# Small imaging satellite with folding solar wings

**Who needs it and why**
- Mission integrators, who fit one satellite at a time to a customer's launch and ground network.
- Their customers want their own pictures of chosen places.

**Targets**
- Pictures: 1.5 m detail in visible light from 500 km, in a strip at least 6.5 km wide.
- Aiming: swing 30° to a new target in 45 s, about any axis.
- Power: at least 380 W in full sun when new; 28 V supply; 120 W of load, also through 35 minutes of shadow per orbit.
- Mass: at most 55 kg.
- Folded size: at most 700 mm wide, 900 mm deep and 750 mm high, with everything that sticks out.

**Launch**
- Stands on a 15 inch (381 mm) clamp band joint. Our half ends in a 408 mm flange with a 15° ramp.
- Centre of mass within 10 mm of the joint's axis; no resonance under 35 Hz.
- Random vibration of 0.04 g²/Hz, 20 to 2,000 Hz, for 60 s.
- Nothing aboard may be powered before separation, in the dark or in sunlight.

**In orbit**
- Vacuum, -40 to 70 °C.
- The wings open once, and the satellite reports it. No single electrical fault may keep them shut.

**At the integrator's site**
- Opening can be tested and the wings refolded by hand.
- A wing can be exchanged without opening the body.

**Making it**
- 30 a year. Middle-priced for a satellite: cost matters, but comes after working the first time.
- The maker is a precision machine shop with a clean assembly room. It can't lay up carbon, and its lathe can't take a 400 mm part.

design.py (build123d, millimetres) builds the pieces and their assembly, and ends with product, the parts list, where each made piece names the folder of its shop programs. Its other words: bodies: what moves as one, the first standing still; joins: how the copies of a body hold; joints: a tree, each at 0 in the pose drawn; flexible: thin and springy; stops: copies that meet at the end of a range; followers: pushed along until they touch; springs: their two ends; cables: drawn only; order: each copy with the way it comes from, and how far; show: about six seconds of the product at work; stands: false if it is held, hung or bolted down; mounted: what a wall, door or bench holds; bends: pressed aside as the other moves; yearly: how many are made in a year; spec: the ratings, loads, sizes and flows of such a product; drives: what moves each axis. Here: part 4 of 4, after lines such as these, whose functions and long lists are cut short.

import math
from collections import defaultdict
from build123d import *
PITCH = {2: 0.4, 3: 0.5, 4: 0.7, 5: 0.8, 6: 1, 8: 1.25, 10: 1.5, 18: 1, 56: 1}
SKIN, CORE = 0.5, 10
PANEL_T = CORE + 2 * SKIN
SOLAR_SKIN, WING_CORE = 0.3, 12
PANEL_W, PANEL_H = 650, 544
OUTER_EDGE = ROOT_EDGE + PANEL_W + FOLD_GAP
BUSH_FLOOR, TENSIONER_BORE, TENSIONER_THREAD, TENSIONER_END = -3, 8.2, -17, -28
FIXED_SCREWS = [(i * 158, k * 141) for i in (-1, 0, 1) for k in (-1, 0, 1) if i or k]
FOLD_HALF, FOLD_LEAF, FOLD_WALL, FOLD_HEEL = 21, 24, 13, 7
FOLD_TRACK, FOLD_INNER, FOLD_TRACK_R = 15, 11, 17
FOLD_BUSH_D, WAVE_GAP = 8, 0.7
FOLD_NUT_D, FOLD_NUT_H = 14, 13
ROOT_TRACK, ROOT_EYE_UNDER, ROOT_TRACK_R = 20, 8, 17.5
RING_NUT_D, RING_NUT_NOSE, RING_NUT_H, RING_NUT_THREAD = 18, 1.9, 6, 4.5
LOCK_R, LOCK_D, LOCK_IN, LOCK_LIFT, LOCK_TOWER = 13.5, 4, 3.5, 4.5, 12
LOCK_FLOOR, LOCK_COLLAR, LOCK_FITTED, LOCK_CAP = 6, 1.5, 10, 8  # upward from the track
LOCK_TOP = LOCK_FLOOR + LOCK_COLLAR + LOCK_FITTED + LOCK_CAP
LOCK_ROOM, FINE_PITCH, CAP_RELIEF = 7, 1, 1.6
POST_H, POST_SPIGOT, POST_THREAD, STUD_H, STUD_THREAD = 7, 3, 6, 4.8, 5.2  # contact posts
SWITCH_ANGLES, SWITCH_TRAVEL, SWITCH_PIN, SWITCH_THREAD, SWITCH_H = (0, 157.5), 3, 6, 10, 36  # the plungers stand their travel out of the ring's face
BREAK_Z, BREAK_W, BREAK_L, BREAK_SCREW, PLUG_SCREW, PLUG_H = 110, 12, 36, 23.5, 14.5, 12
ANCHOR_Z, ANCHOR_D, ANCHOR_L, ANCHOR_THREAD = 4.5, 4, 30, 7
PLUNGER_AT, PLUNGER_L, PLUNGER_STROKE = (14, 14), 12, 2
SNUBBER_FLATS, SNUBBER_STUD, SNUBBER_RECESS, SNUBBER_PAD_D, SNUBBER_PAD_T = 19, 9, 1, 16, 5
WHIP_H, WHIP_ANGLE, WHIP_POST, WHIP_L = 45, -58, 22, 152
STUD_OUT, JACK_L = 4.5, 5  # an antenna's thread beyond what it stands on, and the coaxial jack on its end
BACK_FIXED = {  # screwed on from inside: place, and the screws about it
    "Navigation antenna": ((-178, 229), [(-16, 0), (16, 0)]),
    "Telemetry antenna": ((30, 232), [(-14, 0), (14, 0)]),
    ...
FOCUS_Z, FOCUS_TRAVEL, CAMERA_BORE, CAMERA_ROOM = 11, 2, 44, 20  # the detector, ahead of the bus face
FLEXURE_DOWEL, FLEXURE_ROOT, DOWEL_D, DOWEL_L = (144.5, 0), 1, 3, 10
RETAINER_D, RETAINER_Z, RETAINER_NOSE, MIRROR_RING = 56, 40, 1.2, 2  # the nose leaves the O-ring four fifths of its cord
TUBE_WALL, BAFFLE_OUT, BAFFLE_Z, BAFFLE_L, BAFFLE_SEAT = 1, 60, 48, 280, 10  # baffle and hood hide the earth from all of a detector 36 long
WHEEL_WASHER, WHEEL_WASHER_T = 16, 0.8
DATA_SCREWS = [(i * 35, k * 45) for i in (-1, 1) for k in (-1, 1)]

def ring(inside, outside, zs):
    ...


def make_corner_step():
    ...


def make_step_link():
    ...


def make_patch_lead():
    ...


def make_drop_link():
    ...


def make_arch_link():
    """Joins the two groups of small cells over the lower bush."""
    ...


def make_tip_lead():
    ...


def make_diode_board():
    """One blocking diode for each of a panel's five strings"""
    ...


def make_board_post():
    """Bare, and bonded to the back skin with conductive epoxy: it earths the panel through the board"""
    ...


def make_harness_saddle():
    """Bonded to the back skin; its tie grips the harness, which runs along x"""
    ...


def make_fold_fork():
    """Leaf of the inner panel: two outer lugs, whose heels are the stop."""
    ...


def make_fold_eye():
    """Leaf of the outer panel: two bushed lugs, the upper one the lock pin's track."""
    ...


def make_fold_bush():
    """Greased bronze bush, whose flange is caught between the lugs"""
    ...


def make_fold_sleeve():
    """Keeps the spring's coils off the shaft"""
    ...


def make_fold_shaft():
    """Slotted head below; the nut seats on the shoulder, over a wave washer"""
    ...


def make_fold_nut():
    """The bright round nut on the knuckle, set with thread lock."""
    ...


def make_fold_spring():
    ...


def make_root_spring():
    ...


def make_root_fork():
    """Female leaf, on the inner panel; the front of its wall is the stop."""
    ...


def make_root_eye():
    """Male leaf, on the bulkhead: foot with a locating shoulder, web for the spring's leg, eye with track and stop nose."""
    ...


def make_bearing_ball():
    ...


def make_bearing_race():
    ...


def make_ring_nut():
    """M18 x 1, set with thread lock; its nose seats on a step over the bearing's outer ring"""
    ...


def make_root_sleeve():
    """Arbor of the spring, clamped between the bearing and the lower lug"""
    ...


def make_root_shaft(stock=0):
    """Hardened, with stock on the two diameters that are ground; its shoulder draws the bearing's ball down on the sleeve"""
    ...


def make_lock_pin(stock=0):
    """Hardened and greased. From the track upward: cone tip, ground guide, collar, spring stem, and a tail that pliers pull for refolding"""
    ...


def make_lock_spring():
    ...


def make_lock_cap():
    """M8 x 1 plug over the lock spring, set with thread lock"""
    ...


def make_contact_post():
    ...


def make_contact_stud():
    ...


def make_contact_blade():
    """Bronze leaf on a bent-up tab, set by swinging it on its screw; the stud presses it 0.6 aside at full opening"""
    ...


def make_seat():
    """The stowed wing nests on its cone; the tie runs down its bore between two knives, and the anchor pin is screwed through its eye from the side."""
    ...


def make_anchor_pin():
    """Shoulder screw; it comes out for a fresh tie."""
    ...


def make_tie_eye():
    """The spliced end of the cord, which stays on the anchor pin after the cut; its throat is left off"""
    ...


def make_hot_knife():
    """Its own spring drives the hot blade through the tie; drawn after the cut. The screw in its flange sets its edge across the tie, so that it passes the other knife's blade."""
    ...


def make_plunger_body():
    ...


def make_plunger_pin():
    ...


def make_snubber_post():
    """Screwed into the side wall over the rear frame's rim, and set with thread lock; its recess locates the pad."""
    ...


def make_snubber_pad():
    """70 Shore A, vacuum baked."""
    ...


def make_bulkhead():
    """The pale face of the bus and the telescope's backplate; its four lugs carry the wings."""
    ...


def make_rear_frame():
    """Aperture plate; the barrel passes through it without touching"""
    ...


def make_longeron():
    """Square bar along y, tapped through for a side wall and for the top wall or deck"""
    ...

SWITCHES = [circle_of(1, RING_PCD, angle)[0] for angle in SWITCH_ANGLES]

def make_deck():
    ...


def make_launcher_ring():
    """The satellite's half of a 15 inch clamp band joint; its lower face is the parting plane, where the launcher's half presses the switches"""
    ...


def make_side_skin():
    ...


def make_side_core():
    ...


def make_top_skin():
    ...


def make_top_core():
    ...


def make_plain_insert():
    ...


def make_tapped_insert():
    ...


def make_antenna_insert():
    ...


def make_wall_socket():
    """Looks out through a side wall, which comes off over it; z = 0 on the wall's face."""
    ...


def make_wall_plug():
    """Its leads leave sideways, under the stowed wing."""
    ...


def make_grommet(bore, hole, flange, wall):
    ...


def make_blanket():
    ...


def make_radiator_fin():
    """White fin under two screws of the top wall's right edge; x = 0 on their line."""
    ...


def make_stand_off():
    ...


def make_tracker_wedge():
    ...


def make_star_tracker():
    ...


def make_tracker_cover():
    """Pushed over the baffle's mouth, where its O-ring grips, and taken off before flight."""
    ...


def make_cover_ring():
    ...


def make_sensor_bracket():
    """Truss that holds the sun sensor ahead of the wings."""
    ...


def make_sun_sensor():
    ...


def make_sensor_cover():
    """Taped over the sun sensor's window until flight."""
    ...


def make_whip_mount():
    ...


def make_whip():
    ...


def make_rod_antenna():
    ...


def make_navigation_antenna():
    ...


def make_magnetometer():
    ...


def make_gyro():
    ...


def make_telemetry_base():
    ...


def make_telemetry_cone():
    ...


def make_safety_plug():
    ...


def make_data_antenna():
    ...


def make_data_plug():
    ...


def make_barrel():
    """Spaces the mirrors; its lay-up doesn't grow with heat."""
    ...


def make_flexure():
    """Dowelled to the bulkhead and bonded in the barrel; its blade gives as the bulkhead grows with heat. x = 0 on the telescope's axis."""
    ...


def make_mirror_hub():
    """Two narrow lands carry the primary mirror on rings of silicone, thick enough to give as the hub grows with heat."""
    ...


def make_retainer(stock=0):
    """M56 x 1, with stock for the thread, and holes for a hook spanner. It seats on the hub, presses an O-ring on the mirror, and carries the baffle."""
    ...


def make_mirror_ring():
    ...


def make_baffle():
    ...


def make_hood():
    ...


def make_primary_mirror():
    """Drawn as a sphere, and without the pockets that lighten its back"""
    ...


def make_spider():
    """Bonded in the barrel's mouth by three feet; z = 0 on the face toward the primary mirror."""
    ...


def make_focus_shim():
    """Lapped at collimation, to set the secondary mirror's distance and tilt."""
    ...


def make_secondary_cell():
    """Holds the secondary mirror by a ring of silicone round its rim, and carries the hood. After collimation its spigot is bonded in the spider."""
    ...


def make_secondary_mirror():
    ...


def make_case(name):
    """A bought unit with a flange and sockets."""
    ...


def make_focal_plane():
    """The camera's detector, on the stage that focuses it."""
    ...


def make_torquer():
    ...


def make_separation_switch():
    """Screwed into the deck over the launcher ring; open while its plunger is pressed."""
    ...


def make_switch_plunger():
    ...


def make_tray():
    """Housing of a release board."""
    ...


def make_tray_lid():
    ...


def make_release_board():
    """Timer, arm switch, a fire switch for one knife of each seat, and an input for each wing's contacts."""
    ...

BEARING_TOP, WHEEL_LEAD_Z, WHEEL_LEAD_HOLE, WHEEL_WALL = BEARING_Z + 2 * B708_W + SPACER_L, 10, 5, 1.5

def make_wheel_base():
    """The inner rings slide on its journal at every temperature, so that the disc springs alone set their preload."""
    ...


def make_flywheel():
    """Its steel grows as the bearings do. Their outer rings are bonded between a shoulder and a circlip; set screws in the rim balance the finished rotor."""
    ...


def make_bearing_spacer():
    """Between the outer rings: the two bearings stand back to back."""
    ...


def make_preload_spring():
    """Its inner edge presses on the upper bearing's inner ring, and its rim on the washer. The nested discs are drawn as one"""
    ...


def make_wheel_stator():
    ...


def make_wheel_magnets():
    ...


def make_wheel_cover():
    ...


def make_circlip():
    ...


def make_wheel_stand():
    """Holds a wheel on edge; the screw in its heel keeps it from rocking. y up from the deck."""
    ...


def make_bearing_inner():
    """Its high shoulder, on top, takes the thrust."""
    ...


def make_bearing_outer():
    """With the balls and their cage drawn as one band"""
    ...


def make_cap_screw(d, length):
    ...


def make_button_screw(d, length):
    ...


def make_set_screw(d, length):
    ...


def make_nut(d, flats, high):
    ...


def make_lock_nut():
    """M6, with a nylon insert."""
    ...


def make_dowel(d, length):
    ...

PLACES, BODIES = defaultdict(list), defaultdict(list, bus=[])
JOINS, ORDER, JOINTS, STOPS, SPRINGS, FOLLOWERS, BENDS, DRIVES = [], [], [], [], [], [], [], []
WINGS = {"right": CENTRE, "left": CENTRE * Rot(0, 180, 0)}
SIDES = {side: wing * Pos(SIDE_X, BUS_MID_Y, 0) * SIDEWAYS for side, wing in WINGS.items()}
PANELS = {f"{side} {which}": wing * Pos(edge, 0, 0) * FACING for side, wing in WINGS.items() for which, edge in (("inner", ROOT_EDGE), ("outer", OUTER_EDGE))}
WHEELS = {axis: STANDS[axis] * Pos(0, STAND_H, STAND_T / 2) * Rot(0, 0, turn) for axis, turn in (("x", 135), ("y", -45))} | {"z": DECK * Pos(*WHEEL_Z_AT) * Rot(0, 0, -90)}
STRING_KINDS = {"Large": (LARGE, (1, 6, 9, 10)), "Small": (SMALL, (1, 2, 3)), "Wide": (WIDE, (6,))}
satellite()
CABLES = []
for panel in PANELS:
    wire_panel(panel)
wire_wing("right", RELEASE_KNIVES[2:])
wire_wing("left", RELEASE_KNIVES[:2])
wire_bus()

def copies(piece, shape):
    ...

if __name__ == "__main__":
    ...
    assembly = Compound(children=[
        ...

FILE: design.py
        *copies("Corner step", make_corner_step()),  # Corner step
        *copies("Step link", make_step_link()),  # Step link
        *copies("Patch lead", make_patch_lead()),  # Patch lead
        *copies("Drop link", make_drop_link()),  # Drop link
        *copies("Arch link", make_arch_link()),  # Arch link
        *copies("Tip lead", make_tip_lead()),  # Tip lead
        *copies("Board post", make_board_post()),  # Board post
        *copies("Harness saddle", make_harness_saddle()),  # Harness saddle
        *copies("Diode board", make_diode_board()),  # Diode board
        *copies("Fold fork", make_fold_fork()),  # Fold fork
        *copies("Fold eye", make_fold_eye()),  # Fold eye
        *copies("Fold bush", make_fold_bush()),  # Fold bush
        *copies("Fold sleeve", make_fold_sleeve()),  # Fold sleeve
        *copies("Fold shaft", make_fold_shaft()),  # Fold shaft
        *copies("Fold nut", make_fold_nut()),  # Fold nut
        *copies("Wave washer", ring(6.4, 12, (0, 0.5))),  # Wave washer
        *copies("Fold spring", make_fold_spring()),  # Fold spring
        *copies("Root fork", make_root_fork()),  # Root fork
        *copies("Root eye", make_root_eye()),  # Root eye
        *copies("Bearing race", make_bearing_race()),  # Bearing race
        *copies("Bearing ball", make_bearing_ball()),  # Bearing ball
        *copies("Ring nut", make_ring_nut()),  # Ring nut
        *copies("Root sleeve", make_root_sleeve()),  # Root sleeve
        *copies("Root shaft", make_root_shaft()),  # Root shaft
        *copies("Shaft washer", ring(6.4, 12, (0, 1.6))),  # Shaft washer
        *copies("Shaft nut", make_lock_nut()),  # Shaft nut
        *copies("Root spring", make_root_spring()),  # Root spring
        *copies("Lock pin", make_lock_pin()),  # Lock pin
        *copies("Lock spring", make_lock_spring()),  # Lock spring
        *copies("Lock cap", make_lock_cap()),  # Lock cap
        *copies("Contact post", make_contact_post()),  # Contact post
        *copies("Contact stud", make_contact_stud()),  # Contact stud
        *copies("Contact blade", make_contact_blade()),  # Contact blade
        *copies("Seat", make_seat()),  # Seat
        *copies("Hot knife", make_hot_knife()),  # Hot knife
        *copies("Anchor pin", make_anchor_pin()),  # Anchor pin
        *copies("Tie eye", make_tie_eye()),  # Tie eye
        *copies("Plunger body", make_plunger_body()),  # Plunger body
        *copies("Plunger pin", make_plunger_pin()),  # Plunger pin
        *copies("Snubber post", make_snubber_post()),  # Snubber post
        *copies("Snubber pad", make_snubber_pad()),  # Snubber pad
        *copies("Bulkhead", make_bulkhead()),  # Bulkhead
        *copies("Rear frame", make_rear_frame()),  # Rear frame
        *copies("Longeron", make_longeron()),  # Longeron
        *copies("Deck", make_deck()),  # Deck
        *copies("Launcher ring", make_launcher_ring()),  # Launcher ring
        *copies("Side inner skin", make_side_skin()),  # Side inner skin
        *copies("Side outer skin", make_side_skin()),  # Side outer skin
        *copies("Side core", make_side_core()),  # Side core
        *copies("Top inner skin", make_top_skin()),  # Top inner skin
        *copies("Top outer skin", make_top_skin()),  # Top outer skin
        *copies("Top core", make_top_core()),  # Top core
        *copies("Plain insert", make_plain_insert()),  # Plain insert
        *copies("Tapped insert", make_tapped_insert()),  # Tapped insert
        *copies("Antenna insert", make_antenna_insert()),  # Antenna insert
        *copies("Wall socket", make_wall_socket()),  # Wall socket
        *copies("Wall plug", make_wall_plug()),  # Wall plug
        *copies("Blanket", make_blanket()),  # Blanket
        *copies("Radiator fin", make_radiator_fin()),  # Radiator fin
        *copies("Stand-off", make_stand_off()),  # Stand-off
        *copies("Tracker wedge", make_tracker_wedge()),  # Tracker wedge
        *copies("Star tracker", make_star_tracker()),  # Star tracker
        *copies("Pink tracker cover", make_tracker_cover()),  # Pink tracker cover
        *copies("Red tracker cover", make_tracker_cover()),  # Red tracker cover
        *copies("Cover ring", make_cover_ring()),  # Cover ring
        *copies("Sensor bracket", make_sensor_bracket()),  # Sensor bracket
        *copies("Sun sensor", make_sun_sensor()),  # Sun sensor
        *copies("Sensor cover", make_sensor_cover()),  # Sensor cover
        *copies("Whip mount", make_whip_mount()),  # Whip mount
        *copies("Whip antenna", make_whip()),  # Whip antenna
        *copies("Rod antenna", make_rod_antenna()),  # Rod antenna
        *copies("Navigation antenna", make_navigation_antenna()),  # Navigation antenna
        *copies("Magnetometer", make_magnetometer()),  # Magnetometer
        *copies("Gyro", make_gyro()),  # Gyro
        *copies("Telemetry base", make_telemetry_base()),  # Telemetry base
        *copies("Telemetry cone", make_telemetry_cone()),  # Telemetry cone
        *copies("Safety plug", make_safety_plug()),  # Safety plug
        *copies("Data antenna", make_data_antenna()),  # Data antenna
        *copies("Data plug", make_data_plug()),  # Data plug
        *copies("Barrel", make_barrel()),  # Barrel
        *copies("Flexure", make_flexure()),  # Flexure
        *copies("Flexure dowel", make_dowel(DOWEL_D, DOWEL_L)),  # Flexure dowel
        *copies("Mirror hub", make_mirror_hub()),  # Mirror hub
        *copies("Primary mirror", make_primary_mirror()),  # Primary mirror
        *copies("Mirror ring", make_mirror_ring()),  # Mirror ring
        *copies("Retainer", make_retainer()),  # Retainer
        *copies("Baffle", make_baffle()),  # Baffle
        *copies("Spider", make_spider()),  # Spider
        *copies("Focus shim", make_focus_shim()),  # Focus shim
        *copies("Secondary cell", make_secondary_cell()),  # Secondary cell
        *copies("Secondary mirror", make_secondary_mirror()),  # Secondary mirror
        *copies("Hood", make_hood()),  # Hood
        *copies("Battery", make_case("Battery")),  # Battery
        *copies("Power control unit", make_case("Power control unit")),  # Power control unit
        *copies("Computer", make_case("Computer")),  # Computer
        *copies("Transceiver", make_case("Transceiver")),  # Transceiver
        *copies("Transmitter", make_case("Transmitter")),  # Transmitter
        *copies("Camera", make_case("Camera")),  # Camera
        *copies("Focal plane", make_focal_plane()),  # Focal plane
        *copies("Torquer", make_torquer()),  # Torquer
        *copies("Separation switch", make_separation_switch()),  # Separation switch
        *copies("Switch plunger", make_switch_plunger()),  # Switch plunger
        *copies("Tray", make_tray()),  # Tray
        *copies("Tray lid", make_tray_lid()),  # Tray lid
        *copies("Release board", make_release_board()),  # Release board
        *copies("Wheel base", make_wheel_base()),  # Wheel base
        *copies("Flywheel", make_flywheel()),  # Flywheel
        *copies("Wheel stator", make_wheel_stator()),  # Wheel stator
        *copies("Wheel magnets", make_wheel_magnets()),  # Wheel magnets
        *copies("Wheel bearing inner", make_bearing_inner()),  # Wheel bearing inner
        *copies("Wheel bearing outer", make_bearing_outer()),  # Wheel bearing outer
        *copies("Bearing spacer", make_bearing_spacer()),  # Bearing spacer
        *copies("Preload spring", make_preload_spring()),  # Preload spring
        *copies("Wheel circlip", make_circlip()),  # Wheel circlip
        *copies("Wheel washer", ring(4.3, WHEEL_WASHER, (0, WHEEL_WASHER_T))),  # Wheel washer
        *copies("Wheel cover", make_wheel_cover()),  # Wheel cover
        *copies("Wheel grommet", make_grommet(3.2, WHEEL_LEAD_HOLE, 7, 2)),  # Wheel grommet
        *copies("Wheel stand", make_wheel_stand()),  # Wheel stand
        *copies("Leaf screw, thread lock", make_button_screw(4, 12)),  # Leaf screw, thread lock
        *copies("Wall screw, thread lock", make_button_screw(4, 20)),  # Wall screw, thread lock
        *copies("Board screw, thread lock", make_button_screw(3, 6)),  # Board screw, thread lock
        *copies("Blade screw, thread lock", make_cap_screw(2, 5)),  # Blade screw, thread lock
        *copies("Tracker screw, thread lock", make_cap_screw(3, 8)),  # Tracker screw, thread lock
        *copies("Trim screw, thread lock", make_set_screw(3, 4)),  # Trim screw, thread lock
        *copies("Antenna nut, thread lock", make_nut(6, 10, 3)),  # Antenna nut, thread lock
        *copies("Cap screw M3x8, thread lock", make_cap_screw(3, 8)),  # Cap screw M3x8, thread lock
        *copies("Cap screw M4x8, thread lock", make_cap_screw(4, 8)),  # Cap screw M4x8, thread lock
        *copies("Cap screw M4x10, thread lock", make_cap_screw(4, 10)),  # Cap screw M4x10, thread lock
        *copies("Cap screw M4x12, thread lock", make_cap_screw(4, 12)),  # Cap screw M4x12, thread lock
        *copies("Cap screw M5x20, thread lock", make_cap_screw(5, 20)),  # Cap screw M5x20, thread lock
    ])

AL_6061, AL_7075, AL_5052 = "aluminium 6061-T6", "aluminium 7075-T6", "aluminium 5052-H32"
TITANIUM, STAINLESS, SPRING_WIRE = "titanium grade 2", "stainless steel 303", "stainless spring steel 301"
FERRITIC = "stainless steel 430"
HARD_STAINLESS = "stainless steel 420"
LAMINATE = "phenolic laminate"
SOLAR_SHEET = AL_5052
MATT_BLACK = "#101012 paint"
BLACK, BARE, PALE, WHITE, FOIL = "#26262a anodised", "aluminium", "#d4d4d8 paint", "#f0f0ee paint", "#b8982e paint"
DARK_FILM, CORE_EDGE, SILVER = "#221a1e plastic", "#18181a paint", "silver"
HONEYCOMB, WING_HONEYCOMB = (f"aluminium honeycomb {core} mm, perforated, with film adhesive, cut to size" for core in (CORE, WING_CORE))
EDGE_TAPE = "self-adhesive polyimide tape 18 wide, black, perforated, cut to size"
GE6, PLUNGER = "spherical plain bearing GE6 C", "spring plunger M5, 10 N"
B708 = "angular contact ball bearing 708, 8 x 22 x 7, P4, stainless, with vacuum grease"
CAMERA = "line-scan camera sensor with corrector, on a focusing stage with stepper motor, self-locking lead screw and encoder, 28 V 20 W"
SWITCH = "sealed four-pole plunger switch M10 with return spring, stroke 4, open when pressed, one pole 28 V 20 A, one 60 V 1 A, two 60 V 6 A"
MOTOR = "frameless brushless outer-rotor motor 28 V 20 W with Hall encoder and driver"


def made(folder, material, finish, **more):
    return {"folder": folder, "material": material, "finish": finish, **more}


def thread(male, d, start, end, at=(0, 0), pitch=None):
    return {"male": male, "d": d, "pitch": pitch or PITCH[d], "from": [*at, start], "to": [*at, end]}


def lock_thread(track):
    return thread(False, 8, track + LOCK_TOP, track + LOCK_TOP - LOCK_CAP - 2, (0, LOCK_R), FINE_PITCH)


def back_threads(spots, depth):
    return [thread(False, 4, 0, depth, spot) for spot in spots]


def cell_strings():
    pieces = {}
    for kind, ((width, height, _), counts) in STRING_KINDS.items():
        for n in counts:
            name = f"string of {n} GaAs solar cells, 30% grade, {width} x {height} with cover glass, tabs and bypass diodes"
            pieces[f"{kind} cells x{n}"] = {"bought": name, "finish": "#070914 paint", "material": "glass"}
            pieces[f"{kind} tabs x{n}"] = {"bought": name, "finish": SILVER, "material": "copper"}
    return pieces


def both(joint, value):
    return {f"{side} {joint}": value for side in WINGS}


def locks(value):
    return {joint["name"]: value for joint in JOINTS if joint["name"].endswith("lock")}


def separation(value):
    return {f"separation switch {k + 1}": value for k in range(len(SWITCHES))}


product = {
    "name": "Imaging satellite with folding solar wings",
    "yearly": 30,
    "pieces": {
        **cell_strings(),
        "Inner skin": made("inner_skin", SOLAR_SHEET, BLACK),
        "Inner core": {"bought": WING_HONEYCOMB, "finish": CORE_EDGE, "material": AL_5052, "grams": 212},
        "Outer skin": made("outer_skin", SOLAR_SHEET, BLACK),
        "Outer core": {"bought": WING_HONEYCOMB, "finish": CORE_EDGE, "material": AL_5052, "grams": 212},
        "Fixed panel skin": made("fixed_skin", SOLAR_SHEET, BLACK),
        "Fixed panel core": {"bought": HONEYCOMB, "finish": CORE_EDGE, "material": AL_5052, "grams": 55},
        **{f"{panel} edge tape": {"bought": EDGE_TAPE, "finish": "black plastic", "material": "polyimide film"} for panel in ("Inner", "Outer", "Fixed panel")},
        "Hinge insert": made("hinge_insert", AL_6061, BLACK),
        "Inner bush": made("inner_bush", AL_7075, "#8e8c90 anodised"),
        "Outer bush": made("outer_bush", AL_7075, "#48484b anodised"),
        "Tensioner": made("tensioner", STAINLESS, "stainless steel", threads=[thread(True, 8, TENSIONER_END, TENSIONER_THREAD)]),
        "Disc springs": {"bought": "stack of five disc springs DIN 2093, 23 x 8.2 x 0.8, free length 7.75", "finish": "stainless steel", "material": SPRING_WIRE, "grams": 11},
        "Tensioner nut, thread lock": {"bought": "ISO4035 M8", "finish": "stainless steel"},
        "Tie": {"bought": "braided Vectran cord 2 mm, prestretched, 3.5 kN", "finish": "black plastic", "material": "PET"},
        "Tie eye": {"bought": "spliced eye in Vectran cord 2 mm", "finish": "black plastic", "material": "PET"},
        "Offload lug": made("offload_lug", AL_6061, BARE),
        "End bar": made("end_bar", "copper", SILVER),
        "Small end bar": made("small_end_bar", "copper", SILVER),
        "Top link": made("top_link", "copper", SILVER),
        "Small link": made("small_link", "copper", SILVER),
        "Hinge jumper": made("hinge_jumper", "copper", SILVER),
        "Corner jumper": made("corner_jumper", "copper", SILVER),
        "Hinge loop": made("hinge_loop", "copper", SILVER),
        "Corner step": made("corner_step", "copper", SILVER),
        "Step link": made("step_link", "copper", SILVER),
        "Patch lead": made("patch_lead", "copper", SILVER),
        "Drop link": made("drop_link", "copper", SILVER),
        "Arch link": made("arch_link", "copper", SILVER),
        "Tip lead": made("tip_lead", "copper", SILVER),
        "Board post": made("board_post", AL_6061, BARE),
        "Harness saddle": {"bought": "adhesive cable tie mount 16 x 16 with tie", "finish": "white plastic", "material": "PA6"},
        "Diode board": made("diode_board", "FR4", "green plastic"),
        "Fold fork": made("fold_fork", AL_7075, BLACK, threads=[lock_thread(FOLD_TRACK)]),
        "Fold eye": made("fold_eye", AL_7075, BLACK),
        "Fold bush": made("fold_bush", "phosphor bronze", "bronze"),
        "Fold sleeve": made("fold_sleeve", "PTFE", "black plastic"),
        "Fold shaft": made("fold_shaft", TITANIUM, TITANIUM, threads=[thread(True, 4, FOLD_HALF + WAVE_GAP + 9, FOLD_HALF + WAVE_GAP + 1.5)]),
        "Fold nut": made("fold_nut", STAINLESS, "stainless steel", threads=[thread(False, 4, 0, FOLD_NUT_H)]),
        "Wave washer": {"bought": "DIN137 M6"},
        "Fold spring": made("fold_spring", SPRING_WIRE, "blackened steel"),
        "Root fork": made("root_fork", AL_7075, BLACK, threads=[lock_thread(ROOT_TRACK)]),
        "Root eye": made("root_eye", AL_7075, BLACK, threads=[thread(False, RING_NUT_D, ROOT_TRACK, ROOT_TRACK - RING_NUT_THREAD)]),
        "Bearing race": {"bought": GE6, "finish": "steel", "material": "bearing steel 100Cr6"},
        "Bearing ball": {"bought": GE6, "finish": "steel", "material": "bearing steel 100Cr6"},
        "Ring nut": made("ring_nut", STAINLESS, "stainless steel", threads=[thread(True, RING_NUT_D, RING_NUT_NOSE, RING_NUT_H)]),
        "Root sleeve": made("root_sleeve", AL_7075, BLACK),
        "Root shaft": made("root_shaft", HARD_STAINLESS, "stainless steel"),
        "Shaft washer": {"bought": "ISO7089 M6"},
        "Shaft nut": {"bought": "ISO7040 M6"},
        "Root spring": made("root_spring", SPRING_WIRE, "blackened steel"),
        "Lock pin": made("lock_pin", HARD_STAINLESS, "stainless steel"),
        "Lock spring": made("lock_spring", "stainless steel 304", "stainless steel"),
        "Lock cap": made("lock_cap", STAINLESS, "stainless steel", threads=[thread(True, 8, -LOCK_CAP, -CAP_RELIEF, pitch=FINE_PITCH)]),
        "Contact post": made("contact_post", LAMINATE, "#a8641e plastic", threads=[thread(False, 2, POST_H, POST_H - POST_THREAD)]),
        "Contact stud": made("contact_stud", "phosphor bronze", "gold", threads=[thread(True, 2, -STUD_THREAD, -1)]),
        "Contact blade": made("contact_blade", "phosphor bronze", "gold", flexible=True),
        "Seat": made("seat", AL_7075, BLACK),
        "Hot knife": {"bought": "flanged thermal knife cartridge, spring-loaded, heater 28 V 15 W, timed by the release board", "finish": "stainless steel", "grams": 5},
        "Anchor pin": {"bought": "shoulder screw 4 x 30, M3, with locking patch", "finish": "stainless steel", "material": STAINLESS, "threads": [thread(True, 3, -ANCHOR_L, -ANCHOR_L - ANCHOR_THREAD)]},
        "Plunger body": {"bought": PLUNGER, "finish": "stainless steel", "threads": [thread(True, 5, 0, -PLUNGER_L)]},
        "Plunger pin": {"bought": PLUNGER, "finish": "stainless steel"},
        "Bulkhead": made("bulkhead", AL_6061, PALE, threads=[thread(False, 4, 0, -8, spot) for spot in FIXED_SCREWS]),
        "Rear frame": made("rear_frame", AL_6061, BLACK),
        "Longeron": made("longeron", AL_6061, BLACK),
        "Deck": made("deck", AL_7075, BLACK),
        "Launcher ring": made("launcher_ring", AL_7075, BARE),
        "Side inner skin": made("side_skin", AL_5052, "#141416 paint"),
        "Side outer skin": made("side_skin", AL_5052, WHITE),
        "Side core": {"bought": HONEYCOMB, "finish": CORE_EDGE, "material": AL_5052, "grams": 185},
        "Top inner skin": made("top_skin", AL_5052, "#141416 paint"),
        "Top outer skin": made("top_skin", AL_5052, WHITE),
        "Top core": {"bought": HONEYCOMB, "finish": CORE_EDGE, "material": AL_5052, "grams": 165},
        "Plain insert": made("plain_insert", AL_6061, BARE),
        "Tapped insert": made("tapped_insert", AL_6061, BARE),
        "Antenna insert": made("antenna_insert", AL_6061, BARE),
        "Wall socket": {"bought": "micro-D socket, 15 gold contacts of 3 A, with angle flange", "finish": "stainless steel", "grams": 22,
                        "threads": [thread(False, 3, 0, -7, (0, k * PLUG_SCREW)) for k in (-1, 1)]},
        "Wall plug": {"bought": "micro-D plug, 15 gold contacts of 3 A, with side-entry hood", "finish": "stainless steel", "grams": 10},
        "Blanket": made("blanket", "foam", "white plastic"),
        "Radiator fin": made("radiator_fin", AL_5052, WHITE),
        "Stand-off": made("stand_off", AL_7075, BARE, threads=[thread(True, 4, -6, -1.2)]),
        "Tracker wedge": made("tracker_wedge", AL_6061, PALE),
        "Star tracker": {"bought": "star tracker with baffle, 28 V 1.5 W", "finish": PALE, "material": AL_6061, "grams": 260},
        "Pink tracker cover": made("tracker_cover", "acetal (POM)", "#e58ab2 plastic"),
        "Red tracker cover": made("tracker_cover", "acetal (POM)", "#b02c4a plastic"),
        "Cover ring": {"bought": "ORING 58x1.5", "material": "silicone"},
        "Sensor bracket": made("sensor_bracket", AL_6061, BARE),
        "Sun sensor": {"bought": "digital sun sensor, 28 V 0.5 W", "finish": WHITE, "material": AL_6061, "grams": 200},
        "Sensor cover": made("sensor_cover", "acrylic", "#c43a54 plastic"),
        "Whip mount": made("whip_mount", AL_6061, "#b8982e anodised"),
        "Whip antenna": {"bought": "UHF whip antenna, M6 bulkhead stud with coaxial jack", "finish": WHITE, "grams": 22, "threads": [thread(True, 6, 2 - WHIP_POST, -WHIP_POST - STUD_OUT)]},
        "Rod antenna": {"bought": "rod antenna, M6 bulkhead stud with coaxial jack", "finish": "black plastic", "grams": 24, "threads": [thread(True, 6, 2 - PANEL_T, -PANEL_T - STUD_OUT)]},
        "Navigation antenna": {"bought": "GNSS patch antenna", "finish": "#a9a07e paint", "grams": 120, "threads": back_threads(BACK_FIXED["Navigation antenna"][1], 8)},
        "Magnetometer": {"bought": "three-axis magnetometer sensor, foil-wrapped, 28 V 0.3 W", "finish": FOIL, "grams": 80, "threads": back_threads(BACK_FIXED["Magnetometer"][1], 8)},
        "Gyro": {"bought": "three-axis gyro sensor, foil-wrapped, 28 V 1.5 W", "finish": "#a9782c paint", "grams": 110, "threads": back_threads(BACK_FIXED["Gyro"][1], 8)},
        "Telemetry base": {"bought": "S-band conical antenna", "finish": PALE, "grams": 90, "threads": back_threads(BACK_FIXED["Telemetry antenna"][1], 8)},
        "Telemetry cone": {"bought": "S-band conical antenna", "finish": "#c98d5c paint", "grams": 30},
        "Safety plug": {"bought": "circular socket with two-pole arming plug and charging contacts, 28 V 20 A", "finish": "#cdbfc2 paint", "grams": 60, "threads": back_threads(BACK_FIXED["Safety plug"][1], 8)},
        "Data antenna": {"bought": "X-band array antenna with plug", "finish": "#23282a paint", "grams": 650, "threads": back_threads(DATA_SCREWS, 11)},
        "Data plug": {"bought": "X-band array antenna with plug", "finish": "#a8a238 paint", "grams": 20},
        "Barrel": {"bought": "carbon fibre telescope tube 310 x 1.5, expansion under 0.5 ppm/K, matt black inside, cut to length", "finish": MATT_BLACK, "grams": 1390},
        "Flexure": made("flexure", TITANIUM, TITANIUM),
        "Flexure dowel": {"bought": "ISO2338 3x10"},
        "Mirror hub": made("mirror_hub", TITANIUM, MATT_BLACK, threads=[thread(True, RETAINER_D, BAFFLE_Z - 0.5, RETAINER_Z + 2)]),
        "Mirror ring": {"bought": "ORING 64x2", "material": "silicone"},
        "Retainer": made("retainer", AL_6061, BLACK, threads=[thread(False, RETAINER_D, RETAINER_Z, BAFFLE_Z)]),
        "Baffle": made("baffle", AL_6061, MATT_BLACK),
        "Hood": made("hood", AL_6061, MATT_BLACK),
        "Spider": made("spider", AL_6061, BLACK),
        "Focus shim": made("focus_shim", AL_5052, BARE),
        "Primary mirror": {"bought": "concave mirror 280, lightweighted glass-ceramic", "finish": "chrome", "material": "glass", "grams": 2100},
        "Secondary cell": made("secondary_cell", AL_6061, BLACK),
        "Secondary mirror": {"bought": "convex mirror 76, glass-ceramic", "finish": "chrome", "material": "glass", "grams": 125},
        "Battery": {"bought": "Li-ion battery 7S 25.9 V 20 Ah with protection, balancing, thermistor and heater", "finish": BLACK, "material": AL_6061, "grams": 3600},
        "Power control unit": {"bought": "power control unit, 450 W solar input, 28 V bus with fuses", "finish": BLACK, "material": AL_6061, "grams": 1000},
        "Computer": {"bought": "on-board computer with GNSS receiver and torquer drivers, 28 V 8 W", "finish": BLACK, "material": AL_6061, "grams": 520},
        "Transceiver": {"bought": "S-band and UHF transceiver, 28 V 8 W", "finish": BLACK, "material": AL_6061, "grams": 400},
        "Transmitter": {"bought": "X-band transmitter, 28 V 40 W", "finish": BLACK, "material": AL_6061, "grams": 700},
        "Camera": {"bought": CAMERA, "finish": BLACK, "material": AL_6061, "grams": 780},
        "Focal plane": {"bought": CAMERA, "finish": MATT_BLACK, "material": AL_6061, "grams": 30},
        "Torquer": {"bought": "magnetic torquer rod 6 A m2, 28 V 1 W", "finish": "#7a4a22 paint", "grams": 280},
        "Separation switch": {"bought": SWITCH, "finish": "stainless steel", "grams": 45, "threads": [thread(True, 10, 0, -SWITCH_THREAD)]},
        "Switch plunger": {"bought": SWITCH, "finish": "stainless steel", "grams": 7},
        "Tray": made("tray", AL_6061, BLACK),
        "Tray lid": made("tray_lid", AL_5052, BLACK),
        "Release board": made("release_board", "FR4", "green plastic"),
        "Wheel base": made("wheel_base", AL_6061, BARE),
        "Flywheel": made("flywheel", FERRITIC, "stainless steel"),
        "Wheel stator": {"bought": MOTOR, "finish": "copper", "grams": 110},
        "Wheel magnets": {"bought": MOTOR, "finish": "steel", "grams": 70},
        "Wheel bearing inner": {"bought": B708, "finish": "steel", "grams": 4},
        "Wheel bearing outer": {"bought": B708, "finish": "steel", "grams": 8},
        "Bearing spacer": made("bearing_spacer", FERRITIC, "stainless steel"),
        "Preload spring": {"bought": "two nested ball bearing disc springs 15.8 x 8.2 x 0.25, free height 0.8, 40 N at 0.6", "finish": "stainless steel", "material": SPRING_WIRE},
        "Wheel circlip": {"bought": "circlip DIN 472, 22 x 1", "finish": "stainless steel", "material": SPRING_WIRE, "flexible": True},
        "Wheel washer": {"bought": "extra large washer NF E 25-513 LL, 4.3 x 16 x 0.8", "finish": "stainless steel", "material": "stainless steel 304"},
        "Wheel cover": made("wheel_cover", AL_6061, BLACK),
        "Wheel grommet": {"bought": "nylon cable bush 3 x 5", "finish": "white plastic", "material": "PA6"},
        "Wheel stand": made("wheel_stand", AL_6061, BARE),
        "Inner film": made("inner_film", "polyimide film", DARK_FILM),
        "Outer film": made("outer_film", "polyimide film", DARK_FILM),
        "Fixed panel film": made("fixed_film", "polyimide film", "#3d352c plastic"),
        "Snubber post": made("snubber_post", AL_7075, BARE, threads=[thread(True, 4, -SNUBBER_STUD, -1.2)]),
        "Snubber pad": made("snubber_pad", "rubber FKM", "black rubber"),
        "Leaf screw, thread lock": {"bought": "ISO7380 M4x12", "finish": "stainless steel"},
        "Wall screw, thread lock": {"bought": "ISO7380 M4x20", "finish": "stainless steel"},
        "Board screw, thread lock": {"bought": "ISO7380 M3x6", "finish": "stainless steel"},
        "Blade screw, thread lock": {"bought": "ISO4762 M2x5", "finish": "stainless steel"},
        "Tracker screw, thread lock": {"bought": "ISO4762 M3x8", "finish": "stainless steel"},
        "Trim screw, thread lock": {"bought": "ISO4026 M3x4", "finish": "stainless steel"},
        "Antenna nut, thread lock": {"bought": "ISO4035 M6", "finish": "stainless steel"},
        "Cap screw M3x8, thread lock": {"bought": "ISO4762 M3x8", "finish": "stainless steel"},
        "Cap screw M4x8, thread lock": {"bought": "ISO4762 M4x8", "finish": "stainless steel"},
        "Cap screw M4x10, thread lock": {"bought": "ISO4762 M4x10", "finish": "stainless steel"},
        "Cap screw M4x12, thread lock": {"bought": "ISO4762 M4x12", "finish": "stainless steel"},
        "Cap screw M5x20, thread lock": {"bought": "ISO4762 M5x20", "finish": "stainless steel"},
    },
    "bodies": {**BODIES, "bus": []},
    # Every thread but those of the anchor pins and the shaft nuts, which have nylon locks, is set with thread lock.
    "joins": JOINS,
    "joints": JOINTS,
    "stops": STOPS,
    "springs": SPRINGS,
    "followers": FOLLOWERS,
    "bends": BENDS,
    "drives": DRIVES,
    # Solar rail, 43 V, 10 A: 20 strings -> diode boards -> fold and root harness (4.7 A a wing, on four contacts a pole) -> wall socket -> the wing's own pole of both separation switches -> power control unit;
    #   the fixed panel's string -> the second poles of both separation switches -> its own input there. Each panel is earthed to the harness's return through a resistor on its diode board.
    # Battery rail, 25.9 V, 20 A: battery -> safety plug -> both separation switches -> power control unit, which feeds the fused 28 V bus -> return to the battery.
    #   With the plug out, battery and knives are cut off; the battery is charged through the plug's socket.
    # 28 V bus, 6 A -> computer, and from its sockets: three wheel motors (0.7 A each, driver and Hall encoder in the motor), three torquers, two star trackers,
    #   sun sensor, gyro, magnetometer, camera (with the driver and encoder of its focusing stage), transceiver and transmitter; coax from the radios to the four antennas.
    # Knife rail, 28 V, 2.2 A a unit: power control unit -> the safety plug's second pole -> two release boards (each with its fuse, arm switch and four fire switches)
    #   -> wall socket -> one knife of each seat -> return to the power control unit. Either board alone frees both wings; its timer ends each pulse.
    # 5 V, 30 mA, made on each release board: its controller, and from the prime one the loop through each wing's root and fold contacts.
    "cables": CABLES,
    # Each torsion spring is wound up by its preload as its second leg goes in, and the harness is laid and plugged in through the open sides, before their walls close
    "order": ORDER,
    "show": [
        {"move": locks(LOCK_LIFT), "seconds": 0.2},
        {"move": both("fold", 180), "seconds": 1},
        {"move": both("root", 90) | separation(SWITCH_TRAVEL), "seconds": 0.9},
        {"move": separation(0), "seconds": 0.2},
        {"move": both("root", 0) | both("fold", 95), "seconds": 1.4},
        {"move": both("fold", 0), "seconds": 0.9},
        {"move": locks(0), "seconds": 0.2},
        {"move": {f"wheel {axis}": 1440 for axis in WHEELS} | {"focus": FOCUS_TRAVEL}, "seconds": 1.2, "steady": True},
    ],
    "stands": False,
    "mounted": ["Launcher ring-1"],
    "spec": {
        "grams": 43000,
        "size": [2 * (OUTER_EDGE + PANEL_W), None, None],
        "volts": 28,
        "watts": 120,
        "celsius": [-40, 70],
        "g2_per_hz": 0.04,
        # the shock of latching: springs and snubbers put 1.6 J into each root's stops, and the springs 0.8 J into each fold's
        "loads": [{"joint": f"{side} {line}", "newton_metres": moment} for side in WINGS for line, moment in (("root", 42), ("fold", 24))],
    },
}
